A small firm that fits out warehouses, one customer at a time, needs a driverless pallet stacker. It must fetch pallets from the floor, carry them down an aisle and set them on racking by itself. When automatic running stops, or a job falls outside the route, a worker must be able to stand on it and drive it by hand. Every order has its own routes and stations, so the truck must take changes of software and sensors without new tooling.

It works indoors on level, dry concrete at 5 to 40 °C, among people on foot, and must meet ISO 3691-4. Doors and a goods lift limit its size and mass. Pallets are 1,000 × 1,200 mm, entered from the 1,000 mm face. They stand on three lengthwise runners with no boards across the entry. Floor pallets under the racking face the aisle the same way.

| Need | Target or limit |
|---|---|
| Rated load | 1,500 kg, 600 mm from the fork face |
| Pallet openings | 100 mm high, from 80 to 390 mm each side of the middle |
| Highest rack beam | 2,500 mm |
| Width | 1,000 mm at most |
| Height, forks down | 2,500 mm at most |
| Length, running by itself | 2,500 mm at most |
| Truck mass | 1,500 kg at most |
| Laden travel | at least 1.3 m/s |
| Laden lifting | at least 80 mm/s |
| Driver | up to 120 kg |
| Floor unevenness, side to side | 10 mm |
| Work between charges | 3 h, with 20 full lifts an hour and travel half the time |
| Site chargers | 24 V, 100 A, side contacts 284 and 320 mm above the floor |
| Volume | 60 a year |
| Cost to build | 45,000 euros at most |

---

**Carrying 1,500 kg without a counterweight**

The load weighs 14.7 kN and acts 600 mm ahead of the fork face. A counterbalanced truck would hold it about 800 mm ahead of its front axle. With its own centre of mass 700 mm behind that axle, it would need 1,500 × 800 / 700 = 1,710 kg just to balance. That breaks the mass limit.

The pallets are open between their runners, so two fixed legs can go in under the forks. The leg rollers centre 700 mm ahead of the fork face, 100 mm beyond the load's centre, so the load's weight alone can't tip the truck forwards. Each fork is 180 mm wide and the pair spans 685 mm. Lowered, their tops are 90 mm up, which leaves 10 mm in the pallet opening. They are 1,150 mm long, so their tips stay inside a 1,200 mm pallet.

The payload puts 13.7 kN on the legs and the truck adds an estimated 3.5 kN, or 8.6 kN a leg. Each leg is one 90 × 60 mm S355 plate, with no weld across it. At the root, 8.6 kN × 795 mm / 54,000 mm³ gives 127 MPa. In the 35 mm root radius, dressed smooth, that peaks at 195 MPa, against a yield of 335 MPa in plate this thick; fatigue there has still to be worked out.

Each fork is a 6 mm bent channel over the leg, carried by two solid 40 mm heels. Across the corner, 7.36 kN × 640 mm on two 40 × 61 mm sections gives about 95 MPa, which the curve raises to some 145 MPa on the inside. Even mild steel this thick yields only at 225 MPa. No weld lies in that corner.

**Reaching the beam from under the door**

A single-stage mast would stand over 3 m high all the time. A three-stage mast would be lower than the door needs, and would add rails, rollers and cost. Two stages suit: the rams rise 1,400 mm and two leaf chains double that to 2,800 mm.

One central ram would load the mast head as a beam 600 mm long. Two rams stand close to the rails instead, 115 mm outboard of the chains. With an estimated 165 kg of carriage and 190 kg of inner mast, they must push 2 × 16.3 + 1.9 = 34.5 kN before friction. Two 40 mm plungers give 40 kN at 160 bar, and the relief valve opens at 180 bar. A pump flow of 7 l/min moves them at 46 mm/s, so the forks rise at 92 mm/s. The power pack's check valve holds the load, and hose-burst valves sit in the ram ports.

Eight 89.4 mm rollers run between rail flanges 90 mm apart. Shimmed acetal pads guide sideways. Each chain pulls 8.2 kN.

**One driven wheel, set to the side**

Two fixed driven wheels could steer by speed difference. But the leg rollers don't swivel, so the truck turns about a point in line with them, and driven wheels 1,425 mm away would be dragged sideways. Two steered wheels would work, but need a second traction motor, gearbox and controller. One steered wheel costs less. Set centrally, it would sweep the space where the hydraulic tank hangs, so it stands 220 mm left of the middle, with a castor 300 mm to the right. The castor is sprung, with 12 mm of travel, so a rise under it doesn't lift the drive wheel.

- **Traction:** the 1.5 kW motor gives 4.8 N·m. Through 24.7:1 at 91% that is 108 N·m at the wheel. Rolling 2,750 kg at a resistance of 0.02 takes 540 N × 0.115 m = 62 N·m. At 3,000 rpm the 230 mm wheel runs at 1.46 m/s. Two taper roller bearings carry the wheel shaft.
- **Steering:** turning the wheel on the spot at its 1,400 kg rating takes about 13.7 kN × 0.8 × 17.5 mm = 190 N·m, with friction taken high, at 0.8, and a quarter of the tyre's width as the lever. The servo gives 1.27 × 50 × 4.8 × 0.9 = 274 N·m and turns at 75°/s. A crossed roller bearing carries the unit. Its 20 mm drive plate is never welded, so both gear seats stay true.

**Room for a driver, but not all the time**

With the platform level the truck is 2,544 mm long, over the limit. The platform therefore folds up for automatic running, and two ball detents hold it. Under a rider its cheeks land on steel stops; rubber buffers lift it again.

The side guard arms are one bent tube, locked by an index plunger when raised. The tiller turns ±90° in two ball bearings and is read by an encoder. A gas spring lifts it upright, where the truck brakes.

**Seeing people past a pallet**

A scanner on the mast base looks out under the forks once they are 200 mm up. Lower than that the carriage hides it, so a camera below the mast shelf takes over and speed drops to 0.3 m/s. Three more cameras watch the rear and both flanks. Scanners at the floor corners would see low objects better, but none are fitted. The navigation lidar stands on top of the mast, clear of a load that is carried low.

**Power and moving leads**

A 24 V, 270 Ah lead-acid battery holds 6.5 kWh, of which 5.2 kWh is usable. Lithium would be lighter, but the legs leave mass to spare and the price aim favours lead. The battery lies across the truck, low between two walls.

The motor's leads hang in a slack coil round the steering axis. The photocell lead runs over a sheave in its own groove, kept taut by a spring. The loom from the motor room to the cabinet climbs behind the right mast rail.

**Making sixty a year**

Most of the frame is laser- or flame-cut plate, bent where that saves a weld and joined in one jig. It needs no press tools, and a new bracket is only a new cutting file.

The gearbox housing has four joined chambers. Sand-cast ductile iron forms them round one core, with 2° of draft; a welded box would need many oil-tight seams. The tiller's shells, grips and cowl are printed in nylon powder. Four moulds at perhaps 10,000 euros each would add about 670 euros to each truck of the first year. The console is vacuum formed with 5° of draft. Motors, bevel gears, bearings, power pack, wheels and sensors are bought.

**Building and servicing**

The welded frame gets its rollers, castor, controllers and power pack first. The drive is built and run on a bench, then jacked up under the deck. Rams, nested mast and carriage, chains, cabinet, tiller, covers and platform follow. The battery comes last, then its lid and side door.

To change the battery, the lid opens, two plugs and the side door come off, and it rolls out on six rollers. The traction motor has four screws of its own and comes off without the gearbox. With the rear cover off and the leads unplugged, console and tiller lift off together after four screws.

**Check against the brief**

| Target | Verdict |
|---|---|
| 1,500 kg at 600 mm | Legs and heels hold statically; mast joints must be stiffened; proof load and tilt test to be done |
| Pallet openings | Met: forks 90 mm high, from 152.5 mm, at the photocell lead's tube, to 342.5 mm each side; the legs, 80 mm high and narrower than the forks, also enter floor pallets under the racking |
| 2,500 mm beam | Met in automatic running: fork tops reach 2,890 mm, and the pallet's runners, 100 mm lower, clear the beam by 290 mm. Missed with the guard arms raised for a rider: the lift then stops at 1,800 mm. Will lifting on foot do above that, platform folded and arms down, or must a roof be added? |
| Width | Met: 879 of 1,000 mm over charging plate and door screws; to be checked again with the corner scanners |
| Height, forks down | Met: 2,196 of 2,500 mm |
| Length, running by itself | Met: 2,228 of 2,500 mm, platform folded |
| Mass | About 1,250 kg estimated; to be weighed |
| Travel | 1.46 m/s by calculation; to be tested laden |
| Lifting | 92 mm/s by calculation; to be tested hot |
| 120 kg driver | To be tested at the platform's edge |
| 10 mm unevenness | 12 mm of castor travel takes a rise, but the castor can't follow a dip, which shifts load between the legs: their stress must be worked out, and the castor may need travel both ways; grip to be tested |
| 3 h of work | About 4 h at an estimated 1.2 kW; to be tested at 5 °C, where lead gives less, and at 40 °C for heat in motor and cabinet |
| Chargers | Met: 24 V, 100 A, bars at 284 and 320 mm; room for the left corner scanner beside the charger to be checked |
| ISO 3691-4 | Not met yet: of the three changes named below, mast joints and corner scanners come first; braking tests then set the fields, the tilt test checks the slowing, and the other tests follow |
| 60 a year | Processes suit it; the main dedicated tools are a casting pattern with its core box, the console's forming tool and a mould for the arm pads |
| 45,000 euros | Not costed: parts and hours must be priced before release; lead battery, single drive, two-stage mast, cut plate and printed shells serve it |

The weak spots are known. Full loads stand high on a roller track only 505 mm wide. With the forks right up and the load's centre 600 mm above them, the common centre of mass is an estimated 2,450 mm high and 240 mm inside the tipping line, so a sideways pull of 9.81 × 240 / 2,450 = 0.96 m/s² tips the truck. At full speed, 20° of steering gives 0.48 m/s², and sway can double that. The safety controller therefore holds the truck to 0.3 m/s while the forks are above 500 mm, where no turn gives more than 0.04 m/s². The tilt test must confirm both limits, and may also call for wider-set legs and forks; the pallet openings leave 47 mm a side for that. Braking relies on one wheel: with about 5.7 kN on it and friction taken low, at 0.5, it gives 2.8 kN, so stopping from full speed takes about 1 m plus reaction time, and more with the forks leading, as braking then takes weight off that wheel. The protective fields must outreach the stop measured laden, counted from the load's end, where the mast-base scanner's 3 m leave 1.65 m; if that is too short, a scanner with a longer field must replace it. Weld toes where the braces meet the outer rails may see some 210 MPa; they are dressed, and need a fatigue test. A crack could drop the load, so rail and brace must be stiffened first, by a sum still to be done. The rear and both sides have no floor-level scanner. Each rear corner must get one, set against the skirt's bevel, as the 121 mm of spare width leave only 60 mm a side; the safety controller has fourteen inputs, as twelve are taken without them.

**Not yet fit to run among people**

The model that follows has no corner scanners, no measured fields and no stiffer mast joints. Each of the three holds up its release. The model also has neither a roof nor wider-set legs and forks, should those prove necessary.

design.py (build123d, millimetres) builds the pieces and their assembly, and ends with product, the parts list, where each made piece names the folder of its shop programs. Its other words: bodies: what moves as one, the first standing still; joins: how the copies of a body hold; joints: a tree, each at 0 in the pose drawn; stops: copies that meet at the end of a range; loops: pins that close a linkage; couples: gears, screws, belts and cables; followers: pushed along until they touch; rolls: how it runs on the floor; springs: their two ends; cables: drawn only; order: each copy with the way it comes from, and how far; show: about six seconds of the product at work; along: threaded on before the wire is fixed; bends: pressed aside as the other moves; carries: the load of its use; yearly: how many are made in a year; spec: the ratings, loads, sizes and flows of such a product; drives: what moves each axis; tools: tool points with their payload; tolerances: datums, sizes and fits that matter, by piece. Part 1 of 7:

FILE: design.py
"""Laser-guided stand-on pallet stacker, 1,500 kg. y = 0 is the skirt's rear face; the forks point along +y."""
import functools
import math

from build123d import *


SIDES = (-1, 1)
PITCH = {3: 0.5, 4: 0.7, 5: 0.8, 6: 1, 8: 1.25, 10: 1.5, 12: 1.75, 16: 2}
CLEAR = {3: 3.4, 4: 4.5, 5: 5.5, 6: 6.6, 8: 9, 10: 11, 12: 13.5, 16: 17.5}  # ISO 273, medium
CIRCLIP = {16: (15.2, 1, 1.1), 20: (19, 1.2, 1.3), 25: (23.9, 1.2, 1.3), 30: (28.6, 1.5, 1.6), 40: (37.5, 1.75, 1.85)}  # DIN 471: groove, ring, slot
CIRCLIP_FORM = {16: (3.7, 2.2, 1.7, 3.4, 3.3), 20: (4, 2.6, 2, 4, 3.6), 25: (4.4, 3, 2, 4, 4.2), 30: (5, 3.5, 2, 4, 4.6), 40: (6, 4.4, 2.5, 5, 5.6)}  # lug height, back, plier hole, lug width, gap
BORE_CLIP = {52: (55, 2, 2.15, 6.7, 4.7, 2.5), 68: (71, 2.5, 2.65, 7.8, 6.1, 3)}  # DIN 472: groove, ring, slot, lug height, back, plier hole
WELD_NUT = {5: (10, 4, 7), 6: (11, 5, 8)}  # DIN 929: across flats, height, hole for its pilot
LEAD = 0.5  # lead-in chamfer
PRESS = 0.02  # interference of a bearing ring in or on its seat
RUN = 0.05  # taken off a pin that runs or slips in a reamed hole
SHIM = 2  # a pack of DIN 988 rings, chosen on assembly to take up what a weldment is off


def sin(a):
    return math.sin(math.radians(a))


def cos(a):
    return math.cos(math.radians(a))


def tan(a):
    return math.tan(math.radians(a))


def both(*spots):
    """Each spot and its mirror image across the first coordinate."""
    return [(s * p[0], *p[1:]) for p in spots for s in SIDES]


def grid(dx, dy, x=0, y=0):
    return [(x + a * dx / 2, y + b * dy / 2) for a in SIDES for b in SIDES]


def circle(pcd, count, first=0, x=0, y=0):
    return [(x + pcd / 2 * cos(first + k * 360 / count), y + pcd / 2 * sin(first + k * 360 / count)) for k in range(count)]


def symmetric(*half):
    """A whole outline from its right half."""
    return [*half, *[(-p[0], *p[1:]) for p in reversed(half)]]


# ---- Chassis
HALF, PLATE, PLATE_BEND = 425, 8, 12
INSIDE = HALF - PLATE
CLEARANCE, SKIRT_TOP, BODY_TOP = 35, 230, 855
REAR_HALF, CORNER_Y, SIDE_Y, SIDE_END, SIDE_ROUND = 290, 80, 300, 770, 150
BULKHEAD_Y, WALL_Y, WALL_T, WALL_TOP = 402, 630, 10, 920  # the battery well lies between these two
FLOOR_T = 10
FLOOR_TOP = CLEARANCE + FLOOR_T
BASE_Y, BASE_W, LEG_Z, LEG_H = 715, 130, 20, 60
LEG_TOP, LEG_MID = LEG_Z + LEG_H, LEG_Z + LEG_H / 2
BASE_T = 40  # thinner than the legs, which leaves room for a fillet all round
BASE_TOP = LEG_MID + BASE_T / 2
LEG_ROOT, BASE_END, BASE_HALF = 35, 50, 165  # a leg's root is a wide radius, and the base's weld ends well behind it
SEAT_Z, SEAT_T = 372, 20  # the drive plate, bolted under the deck
SEAT_TOP = SEAT_Z + SEAT_T
DECK_Z, DECK_T = SEAT_TOP, 20  # carries the drive plate, the castor and the power pack
DECK_TOP = DECK_Z + DECK_T
POST_X, POST_W, POST_FOOT, POST_TAB = 175, 60, 165, 148
BRIDGE_Z, BRIDGE_T, BRIDGE_Y = 760, 10, 95  # carries the tiller, the guard arms and the console
BRIDGE_TOP = BRIDGE_Z + BRIDGE_T
LEDGE_W, LEDGE_T, BRACE_Z, BRACE_T = 40, 12, 700, 15
BRIDGE_SCREWS, FLANGE_SCREWS = both((POST_X, 130)), both((POST_X, 800))
DUCT_X, WAY, PORT_WINDOW, TRIM_LIP = 368, (56, 56, 20), (56, 100, 20), 5  # windows for the cables and the hose
POWER_WAY, LOOM_WAY, PORT_WAY = (-DUCT_X, 490), (DUCT_X + 2, 814), (DUCT_X, 230)
DOOR_T, DOOR_LAP, DOOR_TOP = 4, 35, 780  # the battery rolls out to the right, under hose and loom, with its leads and plug lying on the cells
DOOR_SCREWS = [(y, z) for y in (BULKHEAD_Y - 12, WALL_Y + 20) for z in (110, 660)]

# ---- Rear cover and console
COVER_T, COVER_BEND, COVER_TOP, LEAN, SEAM = 2, 12, 735, 8, 1
COVER_SCREWS = both((156, 718), (193, 256))
COVER_SIDE_SCREWS = [(280, 718), (182, 450)]
CONSOLE_T, CONSOLE_DRAFT, CONSOLE_EDGE = 3, 5, 14
CONSOLE_TOP = BODY_TOP - 2
CONSOLE_PLAN = symmetric((287, 70), (INSIDE - 1, 147), (INSIDE - 1, BULKHEAD_Y + 30))
SHOULDER_Y, SHOULDER_R = 165, 105
RECESS_Y, RECESS_Z, RECESS_R, RECESS_EDGE = 92, 778, 8, 6  # finger room behind the guard arms' cross tube
CONSOLE_SCREWS = both((300, 180), (142, 170), (110, 300))
CONSOLE_HOLE, CONSOLE_NOTCH = 116, (118, 114)
STOP_AT, KEY_AT, GAUGE_AT = (180, 200), (235, 178), (325, 245)
PANEL_HOLE, PANEL_NOTCH, GAUGE_HOLE = 22.3, (24.1, 3.2), 52.5  # IEC 60947-5-1 buttons, a 52 mm instrument
LID_T, LID_Y, LID_HINGE_Y, HINGE_X, HINGE_RISE = 3, 380, 572, 300, 4
HINGE_SCREWS = (16, 15)  # from the pin, from the middle
LID_NOTCH = (130, 55)

# ---- Legs and forks
LEG_X, LEG_W, LEG_END, CHEEK_T, CHEEK_LAP, CHEEK_END, LEG_TIP = 252.5, 90, 1525, 10, 80, 1725, 1790
BOGIE_Y, TANDEM, LINK_T, LINK_IN, AXLE_D = 1640, 112, 8, 36, 20
ROLLER_D, ROLLER_W, LINK_END = 80, 70, TANDEM / 2 + 20
BOGIE_DROP = LEG_MID - ROLLER_D / 2
BOGIE_GRIP, AXLE_L = LEG_W + 2 * (CHEEK_T + SHIM), LEG_W - 2
FORK_FACE, FORK_L, FORK_W, FORK_H, FORK_TOP = 940, 1150, 180, 60, 90  # ISO 6780 pallets, 685 over the forks
FORK_T, FORK_BEND, FORK_TAPER, FORK_TIP, NOSE_H, NOSE_STRAIGHT = 6, 8, 150, 36, 35, 25
BAR_T, BAR_END, SHANK_Y, SHANK_TOP = 15, 1760, 850, 480
BAR_X = FORK_W / 2 - FORK_T - FORK_BEND - BAR_T / 2
HEEL_T, HEEL_END, HEEL_R, HEEL_LOW, HEEL_BACK = 40, 1260, 30, 20, (900, 120)  # two solid heels to a fork; their backs clear the leg's root
HEEL_X, HEEL_FREE = (FORK_W - HEEL_T) / 2, 10  # no weld comes nearer than this to a heel's radius
LEAD_TUBE, LEAD_TUBE_Y, LEAD_TUBE_Z, LEAD_SLOT_Y = (10, 2), 900, 55, 1295

# ---- Mast; heights are those with the forks lowered
STROKE, RAISED = 1400, 125  # of the rams; the forks go twice as far
RAIL_W, RAIL_D, RAIL_T, RAIL_Y = 60, 120, 15, 720
RAIL_MID = RAIL_Y + RAIL_D / 2
OUTER_X, INNER_X, CHEEK_X = 395, 330, 265  # outer faces
OUTER_TOP, INNER_FOOT, INNER_TOP = 1945, 85, 1940
MAST_ROLLER_D, MAST_ROLLER_W, STUB_D, STUB_FLANGE, STUB_PILOT = 89.4, 34, 40, 9, 20
STUB_END, THRUST_D, THRUST_T, THRUST_SPIGOT, THRUST_PLAY = STUB_FLANGE + 29, 80, 6, (20, 10), 0.5  # side guidance
RAIL_EYE, RAIL_EYE_Z = 50, 1810  # a feeler gauge reaches the thrust pads through it
INNER_ROLLERS, CARRIAGE_ROLLERS = (130, 495), (135, 480)
TIE_H, TIE_END, UPPER_TIE, LOWER_TIE = 180, 800, 1530, 1220
INNER_TIES, INNER_TIE_H = (135, 895), 100
SHELF_Z, SHELF_T = 1545, 20
CROWN_T, CROWN_Y, CROWN_HALF = 20, 570, 415
HEAD_T, HEAD_Y, GUSSET_H = 40, 645, 170  # the head is stiff between ram and sheave, which spares its welds to the rails
HEAD_Z = INNER_TOP - HEAD_T
RAM_X, RAM_Y, RAM_OD, RAM_ID, PLUNGER_D = 310, 678, 60, 50, 40
RAM_BASE, RAM_SPIGOT, PORT_Z, PORT_D, PORT_PITCH = 70, 10, 45, 16.7, 1.337  # ports Rc 3/8
COLLAR_D, COLLAR_Z, COLLAR_H, GLAND_THREAD, GLAND_PITCH, GLAND_HEAD = 72, 1530, 80, 56, 2, 24
BLEED_D, BLEED_Z = 8, 15  # M8 x 1, just under the gland
GUIDE_H, GUIDE_SOCKET = 70, 15
GUIDE_Z = RAM_BASE + RAM_SPIGOT
GLAND_Z = GUIDE_Z + GUIDE_H + STROKE  # the guide meets the gland at full stroke
GLAND_H = COLLAR_Z + COLLAR_H + GLAND_HEAD - GLAND_Z
PLUNGER_Z = GUIDE_Z + GUIDE_H - GUIDE_SOCKET
PLUNGER_L = HEAD_Z - FLOOR_TOP - PLUNGER_Z
CHAIN_X, CHAIN_D, SHEAVE_D, SHEAVE_Y, SHEAVE_Z = 195, 14, 110, 737, 1820
CHAIN_R = (SHEAVE_D + CHAIN_D) / 2
SHEAVE_W, LEAD_GROOVE, LUG_T = 58, 22, 12  # the chain runs midway between the bearings, the sensor lead beside it
SHEAVE_RIM, KEEPER_T, KEEPER_GAP = SHEAVE_D / 2 + 8, 15, 2
LEAD_X, LEAD_Y = CHAIN_X - LEAD_GROOVE, (699, 827)  # the lead is held in its groove's plane, on the shelf and on the carriage
LEAD_SPRING, LEAD_TRAVEL = (1.6, 25, 7, 95, 50), 10  # wire, outside, active coils, free and fitted length: 26 to 41 N
TENSIONER_D, TENSIONER_BORE, GRIP_THREAD = 16, 7, (12, 1.5, 10)  # the glands' thread, its pitch and its depth
SHELF_WAY, SHELF_HOLE = (97, 677), 36  # the sensor head's leads rise here
CARRIAGE_T, CARRIAGE_HALF, CARRIAGE_TOP, CARRIAGE_CHEEK_T = 15, 405, 530, 20
CARRIAGE_Y = FORK_FACE - CARRIAGE_T
ANCHOR_Z, ANCHOR_T, ANCHOR_D = 190, 20, 16
WIRE_AT, ENCODER_SCREWS = (-364, 685), (1463, 1492)
WIRE_THREAD = (6, 14)  # size and depth; the wire's end screws into the head from below
PALLET_EYE = (0, 105)  # meets a pallet's middle block or its deck, on the floor and on the forks
OVERTRAVEL, TOP_STOP_HALF, TOP_STOP_T, TOP_STOP_LAP = 15, 60, 20, (850, 885)  # the carriage meets the mast head that far past full lift
TOP_STOP_Z = HEAD_Z - STROKE - OVERTRAVEL
SCANNER_AT, SCANNER, SCANNER_SCREWS = (0, 793), (107, 102, 80), both((62, 0))  # on the mast base
FORK_WIRE_AT, FORK_ENCODER_H, FORK_ENCODER_SCREWS = (-120, 780), 85, both((39, 0))  # beside the scanner

# ---- Drive unit; x from the steering axis towards the gears
DRIVE_X, DRIVE_Y, WHEEL_D, WHEEL_W = -220, 215, 230, 70
AXLE_Z = WHEEL_D / 2
SPUR_M, MOTOR_TEETH, SPUR_TEETH, BEVEL_TEETH, CROWN_TEETH = 2, 18, 72, 6, 37
GEAR_X = SPUR_M * (MOTOR_TEETH + SPUR_TEETH) / 2
SPUR_Z, SPUR_W = 256, 20
DRUM_R, DRUM_BACK, DRUM_FACE, CHAMBER_R, CHAMBER_BACK, DRUM_PILOT = 92, 44, 128, 76, 60, 156
SNOUT_R, SNOUT_END, TAPER_OD, TAPER_W, TAPER_X = 45, -8, 68, 19, (1, 43)
COLUMN_R, BEVEL_BEARING, BEVEL_SHOULDER = 37, (25, 52, 16.25, 15, 13), 197  # 30205: bore, outside, width, cone, cup
SWING_R, GEAR_SHIM = 177, 1  # the unit turns within this radius, 10 clear of the frame; a shim pack sets each bevel gear
PAN_Z, PAN_FLOOR, PAN_TOP, PAN_R, PAN_RIM = 236, 249, 290, (64, 94), 17
CAST_DRAFT = 2
LID_SCREWS = [(-55, 0), *[(x, s * y) for x, y in ((0, 58), (90, 85), (158, 52)) for s in SIDES]]
LID_DOWELS = [(133, -74), (133, 74)]
DRUM_SCREWS = circle(170, 6, 30)
WHEEL_SCREWS, WHEEL_WEB = circle(80, 5), 12
GEAR_LID_T = 15
RING_Z, RING_H, RING_HUB = PAN_TOP + GEAR_LID_T, 35, 216
RING_M, RING_TEETH, STEER_TEETH, RING_FACE = 3, 96, 20, (314, 338)
STEER_X = RING_M * (RING_TEETH + STEER_TEETH) / 2
SLEW_Z, SLEW_ID, SLEW_MID, SLEW_OD = RING_Z + RING_H, 160, 226, 295
SLEW_TOP, SLEW_SEAT = SEAT_Z + 3, SLEW_OD + RUN  # the outer ring lies in a recess of the drive plate
SLEW_PCD, SLEW_SINK = 184, (17.5, 11)
SLEW_INNER_HOLES, SLEW_OUTER_SCREWS = circle(SLEW_PCD, 12, 15), circle(270, 8, 22.5)
MOTOR_SCREWS = SLEW_INNER_HOLES[1::3]  # these four hold only the motor; the other eight carry the gearbox
GEARBOX_SCREWS = [p for p in SLEW_INNER_HOLES if p not in MOTOR_SCREWS]
RING_BORE, RING_SPIGOT, RING_SCREWS, RING_DOWELS = 148, 5, circle(SLEW_PCD, 3, 60), circle(SLEW_PCD, 2, 90)
SEAT_PLAN = [(-185, -85), (-55, -168), (150, -168), (228, -90), (228, 175), (-185, 175)]
SEAT_SCREWS, SEAT_DOWELS, DECK_OPENING = [(-165, -50), (-130, 130), (130, 130), (195, -85), (130, -130)], [(-165, 50), (195, 85)], (300, 92)
SEAT_CLAMPS = [(-165, 155), (205, 155), (-130, -102), (90, -150)]  # screws hold it on the mill here
LEVEL_Z, LEVEL_ANGLE, BREATHER = 266, 225, (156, 0)  # one bath, 1.1 l of GL-5, covers the pinion's bearings and 5 mm of the spur teeth
MOTOR_FLANGE, MOTOR_D, MOTOR_TOP, MOTOR_PILOT, MOTOR_SEAL_Z = 16, 156, 560, 60, PAN_TOP + 8
BRAKE_H, BRAKE_SCREWS, ENCODER_EARS = 48, circle(112, 3), circle(70, 2)
STEER_PILOT, STEER_SCREWS, STEER_FLANGE = 70, circle(100, 4, 45), 12
CASTOR_X, CASTOR_D, CASTOR_W, CASTOR_H, TRAIL, CASTOR_SHIM, CASTOR_SEAT = 300, 150, 54, 320, 35, 3, 15
CASTOR_SPRING, CASTOR_TRAVEL = (56, 80, 120), 12  # bore, outside, fitted length
CASTOR_SCREWS = grid(105, 80)
PACK_X, PACK_Y, PACK_SCREWS, PACK_PORT = 90, 190, grid(110, 174), 35

# ---- Battery and power electrics
BATTERY = (650, 212, 640)
BATTERY_Y = (BULKHEAD_Y + PLATE + WALL_Y) / 2
BED_D, BED_SPINDLE, BED_Z, BED_RAIL_H = 32, 10, 69, 33  # the rollers that it stands on
BED_GUIDE_T, BED_GUIDE_SPAN = 3, (95, 135)  # they leave the battery 1 mm each side
BED_X, BATTERY_Z = [-290 + 135 * k for k in range(6)], BED_Z + BED_D / 2
PLUG_AT, PLUG_SIZE, PLUG_SCREWS = (-DUCT_X, 620), (70, 108, 33), both((14, 0))  # of the fixed half
PLUG_LAP, PLUG_POLES = 32, 35  # mated, the two halves are 184 long
PANEL_T, PANEL_SPAN, PANEL_RISE = 8, (-110, 340), (420, 740)
PANEL_SCREWS = [(x, z) for x in (PANEL_SPAN[0] + 14, PANEL_SPAN[1] - 14) for z in (PANEL_RISE[0] + 14, 575)]
POWER_UNITS = {  # middle (x, z), width, height, depth
    "Traction controller": ((-10, 660), 180, 140, 70),
    "Steering controller": ((165, 670), 150, 120, 50),
    "Converter": ((290, 665), 90, 130, 40),
    "Fuse block": ((-35, 500), 140, 60, 40),
    "Main contactor": ((85, 500), 90, 110, 70),
    "Charge contactor": ((180, 500), 90, 80, 55),
    "Horn": ((270, 500), 80, 60, 40),
}
CHARGE_AT, CHARGE_SIZE = (512, 302), (220, 82, 20)
CHARGE_SCREWS = grid(190, 56)

# ---- Platform, in its own frame about the hinge
STEP_Y, STEP_Z, STEP_TILT, STEP_FOLD = -42, 172, 9, 97
STEP_HALF, STEP_FRONT, STEP_REAR, STEP_TOP, STEP_T, STEP_RIM, MAT_T = 240, -104, -412, -42, 4, 30, 4
STEP_CHEEK_X, MOUNT_T, MOUNT_SPAN, PIN_D = 128, 10, (80, 200), 16
STEP_LUG_X = STEP_CHEEK_X + LUG_T + 1.2
MOUNT_SCREWS, BUFFERS, BUFFER_H = both((88, 184), (108, 100)), both((66, 115)), 30
STEP_SWITCH, STEP_REACH, LUG_TOP = (0, 105), 25, 28  # under a rider the heel stops 3.4 mm short of this switch, and 15 without one
FOLD_SWITCH, FOLD_REACH, FOLD_GAP = (STEP_CHEEK_X + LUG_T / 2, STEP_Z + 9), MOUNT_T - 0.5, 2  # sunk in the mount; a cheek's lobe passes over it only when folded
DETENT_R, DETENT_ANGLE, DETENT_GAP, DETENT_BALL, DETENT_STROKE = 40, 162, 0.5, 10, 3.5  # keep the platform folded
DETENT = (DETENT_R * cos(DETENT_ANGLE), DETENT_R * sin(DETENT_ANGLE))

# ---- Guard arms, about their cross tube
GUARD_Y, GUARD_Z, GUARD_D, GUARD_WALL, GUARD_HALF, GUARD_BEND = 35, 785, 32, 4, 282, 70
GUARD_CRANK, GUARD_ANGLE, GUARD_DROP, GUARD_PIN = 85, 27, 532, 10
PAD_D, PAD_TOP, PAD_L, PAD_SCREWS = 60, -195, 345, (-315, -475)
CLAMP_HALF, CLAMP_BORE, CLAMP_TOP, CLAMP_CAP = 56, GUARD_D + 0.3, 58, 54
CLAMP_SCREWS, CAP_SCREWS, GUARD_POST_T = both((21, 40)), grid(92, 46), 15
GUARD_SWING, LATCH_R, LATCH_ANGLE = 90, 36, -87  # an index plunger locks the raised arms; its pin bears in the cap on both sides of the quadrant
LATCH_D, LATCH_THREAD, LATCH_PIN, LATCH_TRAVEL, LATCH_SEAT = 20, 26, 12, 15, 3
LATCH_HOLE, LATCH_DEEP = LATCH_PIN + 0.1, 44
LATCH = (LATCH_R * cos(LATCH_ANGLE), LATCH_R * sin(LATCH_ANGLE))
QUADRANT_R, QUADRANT_HUB, QUADRANT_T, QUADRANT_ROOM, QUADRANT_SLOT = 45, 22, 8, 20, (10, 47)
QUADRANT_X = CLAMP_HALF - LATCH_THREAD - 0.5 - QUADRANT_T / 2
GUARD_SWITCH, GUARD_REACH = (QUADRANT_X, -7.5), 28  # sees the quadrant while the arms hang

# ---- Tiller; arm and head in their own frame about the pivot
STEM_Y, STEM_D, STEM_BORE, STEM_FOOT, STEM_SWING = 200, 30, 14, 728, 90
STEM_END_D, STEM_COLLAR, STEM_FILLET, STEM_BEARING = 25, 38, 0.8, (STEM_D, 62, 16)  # 6206
STEM_HOUSING_D, STEM_HOUSING_H, STEM_SCREWS, STEM_STOP_R = 110, 75, circle(86, 4, 45), 43
STEM_PIN, STEM_PIN_HOLE, STEM_PIN_DEEP, STEM_POST = 12, 11.97, 28, 20  # an m6 dowel, 0.04 tight in the aluminium
FOOT_Z, FOOT_T, FOOT_D, FOOT_SCREWS = 866, 10, 160, circle(144, 2)
PIVOT_Y, PIVOT_Z, TILT, TILT_DOWN = 25, 955, 10, 65
ARM_W, ARM_D, ARM_T, ARM_L, ARM_SCREWS = 80, 50, 5, 275, (205, 255)
ARM_FOOT, ARM_TAIL, TAIL_EDGES = -36, -64, (-20, 9)  # the web ends at the foot; the flanges run on as two tails
YOKE_IN, STOP_BAR_W, STOP_BAR_REACH = ARM_W / 2 + 1.2, 16, 10
STOP_LEVER = -ARM_TAIL - STOP_BAR_W / 2  # 900 N at the grips put 6.2 kN on two flat stops, 39 MPa
STOP_BARS = [(TILT, TAIL_EDGES[0] - STOP_BAR_W / 2), (TILT + TILT_DOWN, TAIL_EDGES[1] + STOP_BAR_W / 2)]  # the arm's angle at each stop, and the stop's place across it
ARM_SWITCH, BRAKE_WINDOW = (0, -28), 14  # looks sideways at a cheek, which has a window at each braking zone
GAS_X, GAS_FOOT, GAS_HEAD, GAS_L, GAS_STROKE = -26, (-24, -28), (-8, 155), 185, 60
HEAD_FOOT, HEAD_SHOULDER, HEAD_NECK, HEAD_TOP = 186, 318, 398, 432
SPINE_HALF, SPINE_D, WING_HALF, WING_D, NECK_HALF, NECK_D = 52, 40, 100, 30, 46, 33
THROTTLE_Z, THROTTLE_D, GRIP_D, GRIP_OUT, TENON_Z, TENON_D = 386, 10, 30, 197, 234, 27
GRIP_TUBE_D, GRIP_TUBE_WALL, GRIP_TUBE_SPAN, GRIP_TUBE_FLAT = 18, 3, (30, 114), (38, 7.5)  # the flat's end, and its height over the axis
THUMB_PIN_X, THUMB_SLOT = 90, 4
HEAD_SCREWS = both((78, TENON_Z), (38, THROTTLE_Z - 17), (38, THROTTLE_Z + 17))
BELLY_TOP, BELLY_TRAVEL, ROCKER_X = 472, 4, 76
HORN_Z, HORN_D, HORN_TRAVEL = 335, 16, 2  # the horn's button, on the face that looks up at the driver
BELLY_SPRING = (1.4, 23, 4, 48, 32)  # wire, outside, active coils, free and fitted length: 15 to 19 N

# ---- Cabinet and sensor head
CABINET_HALF, CABINET_Y, CABINET_FLAT, CABINET_CORNER, CABINET_SPAN = 385, 437, 246, 465, (1222, 1575)  # at full lock, 25 clear of the upright tiller's grips
HOOD_T, TRAY_T, SHEET_BEND, TRAY_FLANGE = 2, 3, 4, 36
CABINET_PLAN = [(CABINET_HALF, WALL_Y - 1), (CABINET_HALF, CABINET_CORNER), (CABINET_FLAT, CABINET_Y)]
TRAY_Y = WALL_Y - TRAY_T
TRAY_SCREWS = both((340, LOWER_TIE + 45), (340, UPPER_TIE - 45))
HOOD_SCREWS = [(WALL_Y - 22, z) for z in (1290, 1510)]
TAB_X, TAB, TAB_SCREW = 292, (30, 24, 6), (0, 14)
RESET_AT, SIDE_STOP_AT = (520, 1470), (570, 1435)  # in the hood's right side
SCREEN_Z, SCREEN, SCREEN_CUT, SCREEN_STUDS = 1427, (264, 220), (228, 196), grid(246, 160)
GUARD_FOOT_SCREWS, GUARD_TOP_SCREWS = both((380, 900), (354, 888)), both((340, LOWER_TIE - 45))
GUARD_SCREWS = GUARD_FOOT_SCREWS + GUARD_TOP_SCREWS
MAST_GUARD_HALF, RIB_W, RIB_T = 400, 8, 4
RIB_PATH = [(s * x, z) for s in SIDES for x, z in ((216, 975), (243, 998), (208, 1025))[::s]]
CABINET_UNITS = {"Computer": ((-235, 1375), 190, 130, 60), "Radio switch": ((165, 1375), 90, 120, 50), "Safety relay": ((262, 1375), 90, 120, 90), "Distribution block": ((0, 1490), 180, 70, 50)}
BOARD_AT, BOARD, BOARD_HOLES, STANDOFF_H = (-6, 1375), (160, 100, 1.6), [*grid(150, 90), (0, -45), (0, 45)], 12
BOARD_PLUGS = {"supply": (57, -38), "valve": (16, -38), "charger": (-16, -38), "lamp": (-36, -38), "CAN": (-55, 38), "photocells": (20, 38)}
TRAY_LOOM, TRAY_MAST, TRAY_SENSORS, SERVICE_AT = (335, 1375), (-110, 1375), (SHELF_WAY[0], 1385), (-48, 570)
SERVICE_FOOT, SERVICE_HOLE = (-173, 608), 16
SENSOR_T, SENSOR_REAR, SENSOR_SCREWS = 5, 455, both((110, 600))
LIDAR_Y, LIDAR_LIFT, LIDAR_SCREWS = 575, 10, grid(84, 84)
LAMP_AT, LAMP_TILT, CAMERA_AT = (-132, 492), 25, (-15, 485)
CAMERA_SCREWS, CAMERA_THREAD = both((20, 0)), 12
FORK_CAMERA, FLANK_CAMERA, FLANK_WAY = (0, 680), (355, 520), (300, 542)  # under the shelf, and under each end of the cabinet
FORK_CAMERA_SCREWS = [(FORK_CAMERA[0] + x, FORK_CAMERA[1]) for x, _ in CAMERA_SCREWS]
FLANK_SCREWS = [(s * FLANK_CAMERA[0], FLANK_CAMERA[1] + y) for s in SIDES for y, _ in CAMERA_SCREWS]
ANTENNA_AT, ANTENNA_STUD = (175, 602), 16  # on the mast crown
LAMP_SCREWS = [(LAMP_AT[0] - 50 + x, 600) for x in (-18, 18)]


# ================================================================ Sketch helpers and standard parts

UP, DOWN, RIGHT, LEFT, AFT, FORE = Rot(0, 0, 0), Rot(180, 0, 0), Rot(0, 90, 0), Rot(0, -90, 0), Rot(90, 0, 0), Rot(-90, 0, 0)
ON_FLOOR = (Align.CENTER, Align.CENTER, Align.MIN)


def outline(*corners, mode=Mode.ADD):
    """A closed outline in the open sketch; a corner (x, y, r) is rounded."""
    if sum(a[0] * b[1] - a[1] * b[0] for a, b in zip(corners, [*corners[1:], corners[0]])) < 0:
        corners = corners[::-1]
    with BuildSketch() as shape:
        Polygon(*[c[:2] for c in corners], align=None)
        for c in corners:
            if len(c) > 2:
                fillet(shape.vertices().sort_by_distance((c[0], c[1], 0))[0], c[2])
    add(shape.sketch, mode=mode)


def window(x0, x1, y0, y1, r=0, mode=Mode.ADD):
    outline(*[(x, y, r) if r else (x, y) for x, y in ((x0, y0), (x1, y0), (x1, y1), (x0, y1))], mode=mode)


def holes(d, *spots):
    with Locations(*spots):
        Circle(d / 2, mode=Mode.SUBTRACT)


def beside(path, t):
    """The path moved t to its left."""
    points = [Vector(*p[:2]) for p in path]
    left = [Vector(0, 0, 1).cross(b - a).normalized() for a, b in zip(points, points[1:])]
    return [tuple(p + (a + b) * (t / (1 + a.dot(b))))[:2] for p, a, b in zip(points, [left[0], *left], [*left, left[-1]])]


def bent(path, t, r):
    """The section of a sheet that lies to the left of the path and is bent to the inside radius r at its corners."""
    other = beside(path, t)
    lefts = [(b[0] - a[0]) * (c[1] - b[1]) > (b[1] - a[1]) * (c[0] - b[0]) for a, b, c in zip(path, path[1:], path[2:])]
    near = [path[0], *[(*p, r + t * turn) for p, turn in zip(path[1:], lefts)], path[-1]]
    far = [other[0], *[(*p, r + t * (not turn)) for p, turn in zip(other[1:], lefts)], other[-1]]
    outline(*near, *far[::-1])


def drill(plane, d, depth, *spots):
    """Holes from a plane, against its normal, in the open part."""
    with BuildSketch(plane) as cut:
        with Locations(*spots):
            Circle(d / 2)
    extrude(cut.sketch, amount=-depth, mode=Mode.SUBTRACT)


def tap(plane, d, depth, *spots):
    """Blind tapped holes: the thread at its major diameter, and the tap drill's run-on."""
    drill(plane, d, depth, *spots)
    drill(plane, round(d - PITCH[d] + 0.01, 1), depth + 3 * PITCH[d], *spots)


def block(x0, x1, y0, y1, z0, z1, r=0, mode=Mode.ADD):
    """A block in the open part, its upright edges rounded to r."""
    with BuildSketch(Plane.XY.offset(z0)) as plan:
        window(x0, x1, y0, y1, r)
    extrude(plan.sketch, amount=z1 - z0, mode=mode)


def rod(d, z0, z1, *spots, plane=Plane.XY, mode=Mode.ADD):
    with BuildSketch(plane.offset(z0)) as plan:
        with Locations(*(spots or [(0, 0)])):
            Circle(d / 2)
    extrude(plan.sketch, amount=z1 - z0, mode=mode)


def lead_in(d, z, way=1, spot=(0, 0), plane=Plane.XY):
    """The chamfer at the mouth of a bore in the open part; way is 1 if the mouth looks along +z."""
    add(plane * Pos(*spot, z) * turned((0, 0), (d / 2 + LEAD, 0), (d / 2, -way * LEAD), (0, -way * LEAD)), mode=Mode.SUBTRACT)


def through_bore(d, z0, z1):
    """A through bore with a lead-in at each end."""
    rod(d, z0, z1, mode=Mode.SUBTRACT)
    lead_in(d, z0, -1)
    lead_in(d, z1)


def turned(*profile):
    """A round piece from its half section (radius, z)."""
    with BuildPart() as piece:
        with BuildSketch(Plane.XZ):
            outline(*profile)
        revolve(axis=Axis.Z)
    return piece.part


def ring(bore, d, h, z=0):
    return turned((bore / 2, z), (d / 2, z), (d / 2, z + h), (bore / 2, z + h))


def gear_outline(module, teeth, backlash):
    """Involute teeth, 20 degrees, one of them on +x."""
    pitch = module * teeth / 2
    base, root, tip = pitch * cos(20), pitch - 1.25 * module, pitch + module
    involute = lambda r: math.degrees(math.sqrt(max(r * r / base**2 - 1, 0)) - math.acos(min(base / r, 1)))
    half = lambda r: 90 / teeth - math.degrees(backlash / 2 / pitch) + involute(pitch) - involute(r)
    start = max(base, root)
    radii = [start + (tip - start) * f for f in (0, 0.1, 0.3, 0.55, 0.8, 1)]
    at = lambda r, a: (r * cos(a), r * sin(a))
    edges = []
    for k in range(teeth):
        mid = k * 360 / teeth
        for s in SIDES:
            edges.append(Edge.make_spline([at(r, mid + s * half(r)) for r in radii]))
            if root < start:
                edges.append(Edge.make_line(at(root, mid + s * half(start)), at(start, mid + s * half(start))))
        edges.append(Edge.make_three_point_arc(at(tip, mid - half(tip)), at(tip, mid), at(tip, mid + half(tip))))
        edges.append(Edge.make_three_point_arc(at(root, mid + half(start)), at(root, mid + 180 / teeth), at(root, mid + 360 / teeth - half(start))))
    add(Face(Wire(edges)))


def socket(d, top, depth):
    with BuildSketch(Plane.XY.offset(top)) as key:
        RegularPolygon(d / 2, 6, major_radius=False)
    extrude(key.sketch, amount=-depth, mode=Mode.SUBTRACT)


def shank(d, length):
    tip = min(0.12 * d, 0.6)
    return [(0, -length), (d / 2 - tip, -length), (d / 2, tip - length)]


@functools.cache
def make_screw(name):
    """ISO 4762 cap, ISO 7380 button, ISO 10642 countersunk, ISO 4026 set and pan-head tapping screws."""
    kind, size = name.split()
    d, length = map(float, size.lstrip("M").split("x"))
    with BuildPart() as screw:
        if kind == "ISO4762":
            head = {3: 5.5, 4: 7, 5: 8.5, 6: 10, 8: 13, 10: 16, 12: 18}[d] / 2
            add(turned(*shank(d, length), (d / 2, 0), (head, 0), (head, 0.9 * d), (head - 0.09 * d, d), (0, d)))
            socket(0.8 * d, d, 0.55 * d)
        elif kind == "ISO7380":
            head = {4: 7.6, 5: 9.5, 6: 10.5, 8: 14}[d] / 2
            add(turned(*shank(d, length), (d / 2, 0), (head, 0), (head, 0.08 * d), (0.9 * head, 0.22 * d), (0.4 * head, 0.55 * d), (0, 0.55 * d)))
            socket(0.6 * d, 0.55 * d, 0.33 * d)
        elif kind == "ISO10642":
            add(turned(*shank(d, length), (d / 2, -0.62 * d), (1.12 * d, 0), (0, 0)))
            socket(0.62 * d, 0, 0.44 * d)
        elif kind == "ISO4026":
            add(turned(*shank(d, length), (d / 2, 0), (0, 0)))
            socket(d / 2, 0, 0.39 * length)
        else:
            add(turned((0, -length), (0.1 * d, -length), (d / 2, 0.8 * d - length), (d / 2, 0), (0.95 * d, 0), (0.95 * d, 0.48 * d), (0.63 * d, 0.83 * d), (0, 0.83 * d)))
            socket(0.6 * d, 0.83 * d, 0.45 * d)
    return screw.part


def hexagon(across, z0, z1):
    with BuildSketch(Plane.XY.offset(z0)) as plan:
        RegularPolygon(across / 2, 6, major_radius=False)
    extrude(plan.sketch, amount=z1 - z0)


def make_nut(d, across, h):
    with BuildPart() as nut:
        hexagon(across, 0, h)
        add(turned((d / 2, 0), (across / 2, 0), (0.58 * across, 0.06 * across), (0.58 * across, h - 0.06 * across), (across / 2, h), (d / 2, h)), mode=Mode.INTERSECT)
    return nut.part


def make_weld_nut(d):
    """It stands on z = 0 with its pilot in the sheet's hole."""
    across, h, hole = WELD_NUT[d]
    with BuildPart() as nut:
        hexagon(across, 0, h)
        rod(hole - 0.1, -0.7, 0)
        rod(d, -0.7, h, mode=Mode.SUBTRACT)
    return nut.part


def make_pillar(d, across, h):
    """A hexagon standoff, tapped through."""
    with BuildPart() as pillar:
        hexagon(across, 0, h)
        rod(d, 0, h, mode=Mode.SUBTRACT)
    return pillar.part


def make_dowel(d, length):
    return turned((0, 0), (0.4 * d, 0), (d / 2, 0.1 * d), (d / 2, length - 0.1 * d), (0.4 * d, length), (0, length))


ROLL_D = 3  # nominal diameter: that of the drilled hole
ROLL_L = 20  # length
ROLL_WALL = 0.6  # wall thickness
ROLL_CHAMFER = 0.6  # length of the tapered ends
ROLL_SLOT = 0.36  # slot width, fitted


def make_roll_pin():
    with BuildPart() as pin:
        with Locations((0, 0, -ROLL_L / 2)):
            Cylinder(ROLL_D / 2, ROLL_L)
            chamfer(pin.edges().filter_by(GeomType.CIRCLE), ROLL_CHAMFER, 0.5 * ROLL_WALL)
            Cylinder(ROLL_D / 2 - ROLL_WALL, ROLL_L, mode=Mode.SUBTRACT)
        with Locations((0, -ROLL_D / 2, -ROLL_L / 2)):
            Box(ROLL_SLOT, ROLL_D, ROLL_L, mode=Mode.SUBTRACT)
    return pin.part


def make_e_clip():
    """DIN 6799, size 4."""
    with BuildPart() as clip:
        with BuildSketch():
            Circle(4.5)
            holes(4, (0, 0))
            window(-1.7, 1.7, -9, 0, mode=Mode.SUBTRACT)
        extrude(amount=0.7)
    return clip.part


def make_circlip(d):
    """DIN 471, as it sits in its groove."""
    (groove, t, _), (lug, back, hole, wide, gap) = CIRCLIP[d], CIRCLIP_FORM[d]
    inner, across = groove / 2, gap / 2 + wide / 2
    with BuildPart() as clip:
        with BuildSketch() as flat:
            with Locations((0, 0.2 * back)):
                Circle(inner + 0.8 * back)
            with Locations(*both((across, -0.6 * inner))):
                Rectangle(wide, inner + lug, align=(Align.CENTER, Align.MAX))
            Circle(inner + lug, mode=Mode.INTERSECT)
            Circle(inner, mode=Mode.SUBTRACT)
            Rectangle(gap, inner + 2 * lug, align=(Align.CENTER, Align.MAX), mode=Mode.SUBTRACT)
            fillet(flat.vertices(), 0.15 * back)
            holes(hole, *both((across, -math.sqrt((inner + lug - hole) ** 2 - across**2))))
        extrude(amount=t)
    return clip.part


def make_bore_circlip(d):
    """DIN 472, as it sits in its groove."""
    groove, t, _, lug, back, hole = BORE_CLIP[d]
    outer, gap = groove / 2, 3 * hole
    reach, across = outer - lug + hole, gap / 2 + hole
    turn = math.degrees(math.asin(across / reach))
    with BuildPart() as clip:
        with BuildSketch() as flat:
            Circle(outer + back)
            holes(2 * outer - 1.6 * back, (0, -0.2 * back))
            with Locations(Rot(0, 0, turn) * Pos(-gap / 4, -outer)):
                Rectangle(2 * hole + gap / 2, 2 * lug)
            mirror(about=Plane.YZ)
            Circle(outer, mode=Mode.INTERSECT)
            Rectangle(gap, 2 * outer, align=(Align.CENTER, Align.MAX), mode=Mode.SUBTRACT)
            fillet(flat.vertices(), 0.2 * back)
            holes(hole, *both((across, -reach * cos(turn))))
        extrude(amount=t)
    return clip.part


def make_key(w, h, length):
    """DIN 6885 form A, its length along x and its underside on z = 0."""
    with BuildPart() as key:
        with BuildSketch():
            SlotOverall(length, w)
        extrude(amount=h)
        chamfer(key.edges().filter_by(Plane.XY), 0.3)
    return key.part


def keyseat(w, length, floor, z, side=1):
    with BuildSketch(Plane.YZ.offset(side * floor)) as slot:
        with Locations((0, z)):
            SlotOverall(length, w, rotation=90)
    extrude(slot.sketch, amount=side * 2 * w, mode=Mode.SUBTRACT)


def make_ball_bearing(bore, d, w, corner=0.3):
    """Inner and outer ring; the bore's corners clear a shaft's fillet."""
    race, a = (bore + 0.32 * (d - bore)) / 2, bore / 2
    inner = turned((a + corner, 0), (race, 0), (race, w), (a + corner, w), (a, w - corner), (a, corner))
    return inner, turned((race + 0.1, 0), (d / 2 - 0.3, 0), (d / 2, 0.3), (d / 2, w - 0.3), (d / 2 - 0.3, w), (race + 0.1, w))


def make_taper_bearing():
    """32008: the cup's back lies on z = 0, the cone's on z = 19."""
    cone = turned((20, 0), (24, 0), (24, 1), (28.8, 1), (31.7, 14), (26, 16), (26, TAPER_W), (20, TAPER_W))
    return cone, turned((28.7, 0), (TAPER_OD / 2, 0), (TAPER_OD / 2, 14.5), (31.9, 14.5))


def make_pinion_bearing():
    """30205: the cup's back lies on z = 0, the cone's on z = 16.25."""
    bore, d, w, cone_w, cup_w = BEVEL_BEARING
    cone = turned((bore / 2, w - cone_w), (16.5, w - cone_w), (16.5, 2), (20.8, 2), (23.4, 12.6), (18.5, 14), (18.5, w), (bore / 2, w))
    return cone, turned((20.4, 0), (d / 2, 0), (d / 2, cup_w), (23.6, cup_w))


def make_o_ring(bore, cord):
    with BuildPart() as seal:
        Torus((bore + cord) / 2, cord / 2)
    return seal.part


def make_lip_seal(bore, d, w):
    """A U-section that opens towards +z; its lip is drawn free, inside the bore."""
    a, b, lip = bore / 2, d / 2, 0.7
    return turned((a + 0.3, 0), (b, 0), (b, w), (b - 1.5, w), (b - 1.8, 0.4 * w), (a + 1.8, 0.4 * w), (a + 1.2, w), (a - lip, w), (a - lip, 0.8 * w), (a, 0.5 * w))


def make_wiper():
    """40 x 48 x 5/8: its body fills the groove, and its lip, drawn free, stands out of the gland."""
    a = PLUNGER_D / 2
    return turned((a + 0.8, 0), (a + 4, 0), (a + 4, 5), (a + 2.5, 5), (a + 0.6, 8), (a - 0.5, 8), (a + 0.8, 3.5))


def make_bush():
    return turned((PIN_D / 2, 1), (PIN_D / 2, -11), (8.6, -11), (9 + PRESS, -10.2), (9 + PRESS, 0), (12, 0), (12, 1))


def make_grommet(hole, bore, t=3):
    """For a panel that lies below z = 0."""
    lip, a, b = hole / 2 + 2, hole / 2, bore / 2
    return turned((b, 2, 0.4), (b, -t - 2, 0.4), (lip, -t - 2, 0.8), (lip, -t, 0.8), (a, -t), (a, 0), (lip, 0, 0.8), (lip, 2, 0.8))


def make_cable_gland():
    """Its hexagon seats on z = 0; the dome nut is drawn tight on a 6 mm lead."""
    with BuildPart() as gland:
        rod(GRIP_THREAD[0], -8, 0)
        hexagon(15, 0, 14)
        add(turned((0, 14), (7, 14), (7, 20, 3), (0, 20)))
        rod(6, -8, 20, mode=Mode.SUBTRACT)
    return gland.part


def spacer(length, bore=26):
    """Sawn from tube with a 3 mm wall; it holds the inner rings of two bearings apart."""
    return ring(bore, bore + 6, length)


def make_sleeve(d, length, flange):
    """Takes a screw's preload off the plastic or rubber that lies below z = 0; its flange is 1 thick."""
    bore, r = d / 2 + 0.1, d / 2 + 0.9
    return turned((bore, -length), (r, -length), (r, 0), (flange / 2, 0), (flange / 2, 1), (bore, 1))


def make_taper_plug(d, length):
    """DIN 906; its thread is drawn parallel"""
    with BuildPart() as plug:
        rod(d, -length, 0)
        socket(round(d / 2), 0, length / 2)
    return plug.part


def make_edge_trim(t):
    """A rubber U-profile round a window in a wall that lies from z = 0 to t."""
    w, h, r = WAY
    with BuildPart() as trim:
        block(-w / 2 - TRIM_LIP, w / 2 + TRIM_LIP, -h / 2 - TRIM_LIP, h / 2 + TRIM_LIP, -2, t + 2, r + TRIM_LIP)
        block(-w, w, -h, h, 0, t, mode=Mode.SUBTRACT)
        block(-w / 2, w / 2, -h / 2, h / 2, 0, t, r)
        block(2 - w / 2, w / 2 - 2, 2 - h / 2, h / 2 - 2, -2, t + 2, r - 2, mode=Mode.SUBTRACT)
    return trim.part


def make_detent():
    """Ball plunger M16 x 24: the body with its nose on z = 0, and the ball standing out by its stroke."""
    r = DETENT_BALL / 2
    with BuildPart() as body:
        add(turned((0, -24), (6.7, -24), (8, -22.7), (8, -1.3), (6.7, 0), (r - 0.06, 0), (r - 0.06, -0.6), (r + 0.05, -0.6), (r + 0.05, -15), (0, -15)))
        block(-8, 8, -1.25, 1.25, -24, -21, mode=Mode.SUBTRACT)
    with BuildPart() as ball:
        with Locations((0, 0, DETENT_STROKE - r)):
            Sphere(r)
    return body.part, ball.part


def make_barrel_sensor(reach, d=12):
    """M12 x 1 or M8 x 1 barrel, 50 long, with its lock nut on z = 0; it looks along -z."""
    with BuildPart() as sensor:
        rod(d, -reach, 50 - reach)
        hexagon(d + 5, 0, 4)
    return sensor.part


def pin_section(d, grip, head_d, head_h):
    """A headed pin: the head's underside on z = 0, a circlip groove past the grip."""
    r, (groove, _, slot) = (d - RUN) / 2, CIRCLIP[d]
    end = -grip - slot - 2.5
    return [(0, end), (r - LEAD, end), (r, end + LEAD), (r, -grip - slot), (groove / 2, -grip - slot), (groove / 2, -grip), (r, -grip), (r, 0),
            (head_d / 2, 0), (head_d / 2, head_h - LEAD), (head_d / 2 - LEAD, head_h), (0, head_h)]


def leaned(z):
    """y of the rear cover's inner face at that height."""
    return PLATE + (z - SKIRT_TOP) * tan(LEAN)


def unit_screws(name):
    (x, z), w, h, _ = {**POWER_UNITS, **CABINET_UNITS}[name]
    if name in CABINET_UNITS and w < 100:
        return [(x, z + s * (h / 2 - 7)) for s in SIDES]
    return grid(w - 14, h - 14, x, z) if w > 120 and name in POWER_UNITS else [(x + s * (w / 2 - 7), z) for s in SIDES]


# ================================================================ Chassis: one MAG weldment

SKIRT_PATH = [(-HALF, SIDE_Y), (-HALF, CORNER_Y), (-REAR_HALF, 0), (REAR_HALF, 0), (HALF, CORNER_Y), (HALF, SIDE_Y)]


def make_skirt():
    with BuildPart() as skirt:
        with BuildSketch(Plane.XY.offset(CLEARANCE)):
            bent(SKIRT_PATH, PLATE, PLATE_BEND)
        extrude(amount=SKIRT_TOP - CLEARANCE)
        drill(Plane.XZ, 8, PLATE, *MOUNT_SCREWS)
        drill(Plane.XZ, 24, PLATE, STEP_SWITCH, FOLD_SWITCH)
    return skirt.part


def side_plate(charging):
    with BuildPart() as side:
        with BuildSketch(Plane.YZ):
            outline((SIDE_Y, CLEARANCE), (SIDE_END, CLEARANCE), (SIDE_END, BODY_TOP, SIDE_ROUND), (SIDE_Y + 60, BODY_TOP), (SIDE_Y, BODY_TOP - 20, 10))
            holes(16, (SIDE_Y + 30, 150))  # lashing eye
            with Locations((RAM_Y + 8, 150)):
                SlotOverall(50, 14, rotation=90, mode=Mode.SUBTRACT)  # to look at the ram's port
            if charging:
                holes(6, *[(CHARGE_AT[0] + y, CHARGE_AT[1] + z) for y, z in CHARGE_SCREWS])
                holes(56, CHARGE_AT)
                holes(30, (540, 200))  # airs the battery well
            else:
                window(BULKHEAD_Y + PLATE, WALL_Y, FLOOR_TOP, DOOR_TOP, mode=Mode.SUBTRACT)
                holes(8, *DOOR_SCREWS)
        extrude(amount=PLATE)
    return side.part


def make_left_side():
    return side_plate(True)


def make_right_side():
    return side_plate(False)


def make_floor():
    with BuildPart() as floor:
        with BuildSketch():
            window(-INSIDE, INSIDE, BULKHEAD_Y + PLATE, BASE_Y)
            holes(CLEAR[12], *both((RAM_X, RAM_Y)))
            holes(30, *both((200, BATTERY_Y)))  # drains
        extrude(amount=FLOOR_T)
    return floor.part


def make_bulkhead():
    with BuildPart() as wall:
        with BuildSketch(Plane.XZ):
            window(-INSIDE, INSIDE, CLEARANCE, BODY_TOP - 5)
            holes(8, *PANEL_SCREWS)
            holes(6, *[(PLUG_AT[0] + x, PLUG_AT[1] + z) for x, z in PLUG_SCREWS])
            holes(CLEAR[8], *FLANGE_SCREWS)
            with Locations(POWER_WAY, LOOM_WAY):
                RectangleRounded(*WAY, mode=Mode.SUBTRACT)
        extrude(amount=-PLATE)
    return wall.part

def make_front_wall():
    with BuildPart() as wall:
        with BuildSketch(Plane.XZ):
            outline(*symmetric((INSIDE, FLOOR_TOP), (INSIDE, BODY_TOP - 5), (MAST_GUARD_HALF, BODY_TOP - 5), (MAST_GUARD_HALF, WALL_TOP, 10)))
            holes(6, *GUARD_FOOT_SCREWS)
            with Locations(LOOM_WAY):
                RectangleRounded(*WAY, mode=Mode.SUBTRACT)
            with Locations(PORT_WAY):  # a spanner reaches the hose's elbow through it
                RectangleRounded(*PORT_WINDOW, mode=Mode.SUBTRACT)
        extrude(amount=-WALL_T)
    return wall.part


def make_battery_stop():
    with BuildPart() as stop:
        with BuildSketch(Plane.YZ):
            window(BULKHEAD_Y + PLATE, WALL_Y, 0, 100)
        extrude(amount=PLATE)
    return stop.part


def make_bed_rail():  # the rollers' spindles drop into its slots
    with BuildPart() as rail:
        with BuildSketch(Plane.XZ):
            window(-BATTERY[0] / 2 - 1, INSIDE, FLOOR_TOP, FLOOR_TOP + BED_RAIL_H)
            with Locations(*[(x, BED_Z - BED_SPINDLE / 2) for x in BED_X]):
                RectangleRounded(BED_SPINDLE + 0.4, BED_RAIL_H, 3, align=(Align.CENTER, Align.MIN), mode=Mode.SUBTRACT)
        extrude(amount=PLATE / 2, both=True)
    return rail.part


def make_battery_guide():
    with BuildPart() as guide:
        with BuildSketch(Plane.XZ):
            window(-BATTERY[0] / 2 - 1, INSIDE, *BED_GUIDE_SPAN)
        extrude(amount=BED_GUIDE_T / 2, both=True)
    return guide.part


def make_bed_roller():
    """Spindle and tube of a conveyor roller; its ball bearings are not drawn"""
    half, r, bore = (WALL_Y - BULKHEAD_Y - PLATE) / 2, BED_D / 2, BED_SPINDLE / 2 + 0.05
    end = half - PLATE - 3
    with BuildPart() as spindle:
        rod(BED_SPINDLE, 1 - half, half - 1)
        for s in SIDES:
            rod(BED_SPINDLE + 4, *sorted((s * (end + 0.1), s * (end + 2.5))))
    return spindle.part, turned((bore, -end), (r, -end), (r, end), (bore, end), (bore, end - 12), (r - 2, end - 12), (r - 2, 12 - end), (bore, 12 - end))


def make_battery_door():
    with BuildPart() as door:
        with BuildSketch(Plane.YZ):
            window(BULKHEAD_Y + PLATE - DOOR_LAP, WALL_Y + DOOR_LAP, CLEARANCE, DOOR_TOP + 15, 10)
            holes(CLEAR[8], *DOOR_SCREWS)
        extrude(amount=DOOR_T)
    return door.part


def make_door_stop():  # reaches from the door to the battery
    with BuildPart() as stop:
        with BuildSketch(Plane.XZ):
            outline((HALF, 0), (HALF, 120), (BATTERY[0] / 2 + 1, 90, 6), (BATTERY[0] / 2 + 1, 30, 6))
        extrude(amount=PLATE / 2, both=True)
    return stop.part


BASE_SCREWS = [(a + x, b + y) for (a, b), spots in ((SCANNER_AT, SCANNER_SCREWS), (FORK_WIRE_AT, FORK_ENCODER_SCREWS)) for x, y in spots]


def mast_base_blank():
    half, end, front = LEG_X - LEG_W / 2, BASE_Y + BASE_END, BASE_Y + BASE_W
    with BuildPart() as blank:
        with BuildSketch():
            outline(*symmetric((half, BASE_Y), (half, end), (BASE_HALF + 10, end, 15), (BASE_HALF + 10, front - 40, 15), (SCANNER[0] / 2 + 20, front, 20)))
        extrude(amount=BASE_T / 2, both=True)
    return blank.part


def make_mast_base():
    """Ties the legs together behind their roots, and carries the safety scanner and the forks' encoder."""
    with BuildPart() as base:
        add(mast_base_blank())
        tap(Plane.XY.offset(BASE_T / 2), 6, 14, *BASE_SCREWS)
    return base.part


def make_deck():  # the motors rise through its opening
    rear = leaned(DECK_TOP) + PLATE / cos(LEAN)
    (opening, notch), round_drive = DECK_OPENING, lambda spots: [(DRIVE_X + x, DRIVE_Y + y) for x, y in spots]
    with BuildPart() as deck:
        with BuildSketch():
            outline(*symmetric((REAR_HALF - 10, rear), (INSIDE - 3, rear + CORNER_Y), (INSIDE - 3, SIDE_Y - 10), (INSIDE, SIDE_Y), (INSIDE, BULKHEAD_Y)))
            holes(opening, (DRIVE_X, DRIVE_Y))
            window(DRIVE_X, DRIVE_X + STEER_X + notch / 2, DRIVE_Y - notch / 2, DRIVE_Y + notch / 2, 6, mode=Mode.SUBTRACT)
            holes(12, *round_drive(SEAT_SCREWS))
            holes(10, *round_drive(SEAT_DOWELS))
            holes(8, *[(PACK_X + x, PACK_Y + y) for x, y in PACK_SCREWS])
            holes(24, (0, 90))
            with Locations((PACK_X, PACK_Y)):
                RectangleRounded(150, 150, 20, mode=Mode.SUBTRACT)  # the oil tank hangs through
        extrude(amount=DECK_T)
    return deck.part


def drive_plate_blank():
    with BuildPart() as blank:
        with BuildSketch():
            outline(*[(*corner, 10) for corner in SEAT_PLAN])
            holes(SLEW_MID + 2, (0, 0))
            holes(STEER_PILOT + RUN, (STEER_X, 0))
            holes(CLEAR[10], *SLEW_OUTER_SCREWS)
            holes(6, *[(STEER_X + x, y) for x, y in STEER_SCREWS])
            holes(CLEAR[12], *SEAT_SCREWS)
            holes(10, *SEAT_DOWELS)
            holes(CLEAR[6], *SEAT_CLAMPS)
        extrude(amount=SEAT_T)
    return blank.part


def make_drive_plate():
    """Never welded: both seats of the steering gears are milled in one setting. The wheel's load presses it against the deck"""
    with BuildPart() as plate:
        add(drive_plate_blank())
        rod(SLEW_SEAT, 0, SLEW_TOP - SEAT_Z, mode=Mode.SUBTRACT)
        lead_in(SLEW_SEAT, 0, -1)
    return plate.part


def make_castor_web():
    with BuildPart() as web:
        with BuildSketch(Plane.YZ):
            outline(*symmetric((60, CASTOR_H + CASTOR_SHIM + CASTOR_SEAT), (90, DECK_Z)))
        extrude(amount=WALL_T / 2, both=True)
    return web.part


def make_castor_seat():
    with BuildPart() as seat:
        with BuildSketch():
            RectangleRounded(190, 130, 10)
            holes(10, *CASTOR_SCREWS)
        extrude(amount=CASTOR_SEAT)
    return seat.part


def make_castor_shim():  # levels the castor with the drive wheel
    with BuildPart() as shim:
        with BuildSketch():
            RectangleRounded(140, 110, 10)
            holes(CLEAR[10], *CASTOR_SCREWS)
        extrude(amount=CASTOR_SHIM)
    return shim.part


def cover_face(z):
    """The rear cover's outer face, with its origin at the height z of the inner one."""
    return Plane((0, leaned(z) - COVER_T * cos(LEAN), z + COVER_T * sin(LEAN)), (1, 0, 0), (0, -cos(LEAN), sin(LEAN)))


def rear_post(side):
    with BuildPart() as post:
        with BuildSketch(Plane.YZ):
            bent([(POST_TAB, BRIDGE_Z), (leaned(BRIDGE_Z), BRIDGE_Z), (PLATE, SKIRT_TOP), (PLATE, POST_FOOT)], PLATE, PLATE_BEND)
        extrude(amount=POST_W / 2, both=True)
        for x, z in COVER_SCREWS[1::2]:
            drill(cover_face(z), 6, 2 * PLATE, (side * (x - POST_X), 0))
        drill(Plane.XY.offset(BRIDGE_Z), CLEAR[8], PLATE, (0, BRIDGE_SCREWS[0][1]))
    return post.part


def make_left_post():
    return rear_post(-1)


def make_right_post():
    return rear_post(1)
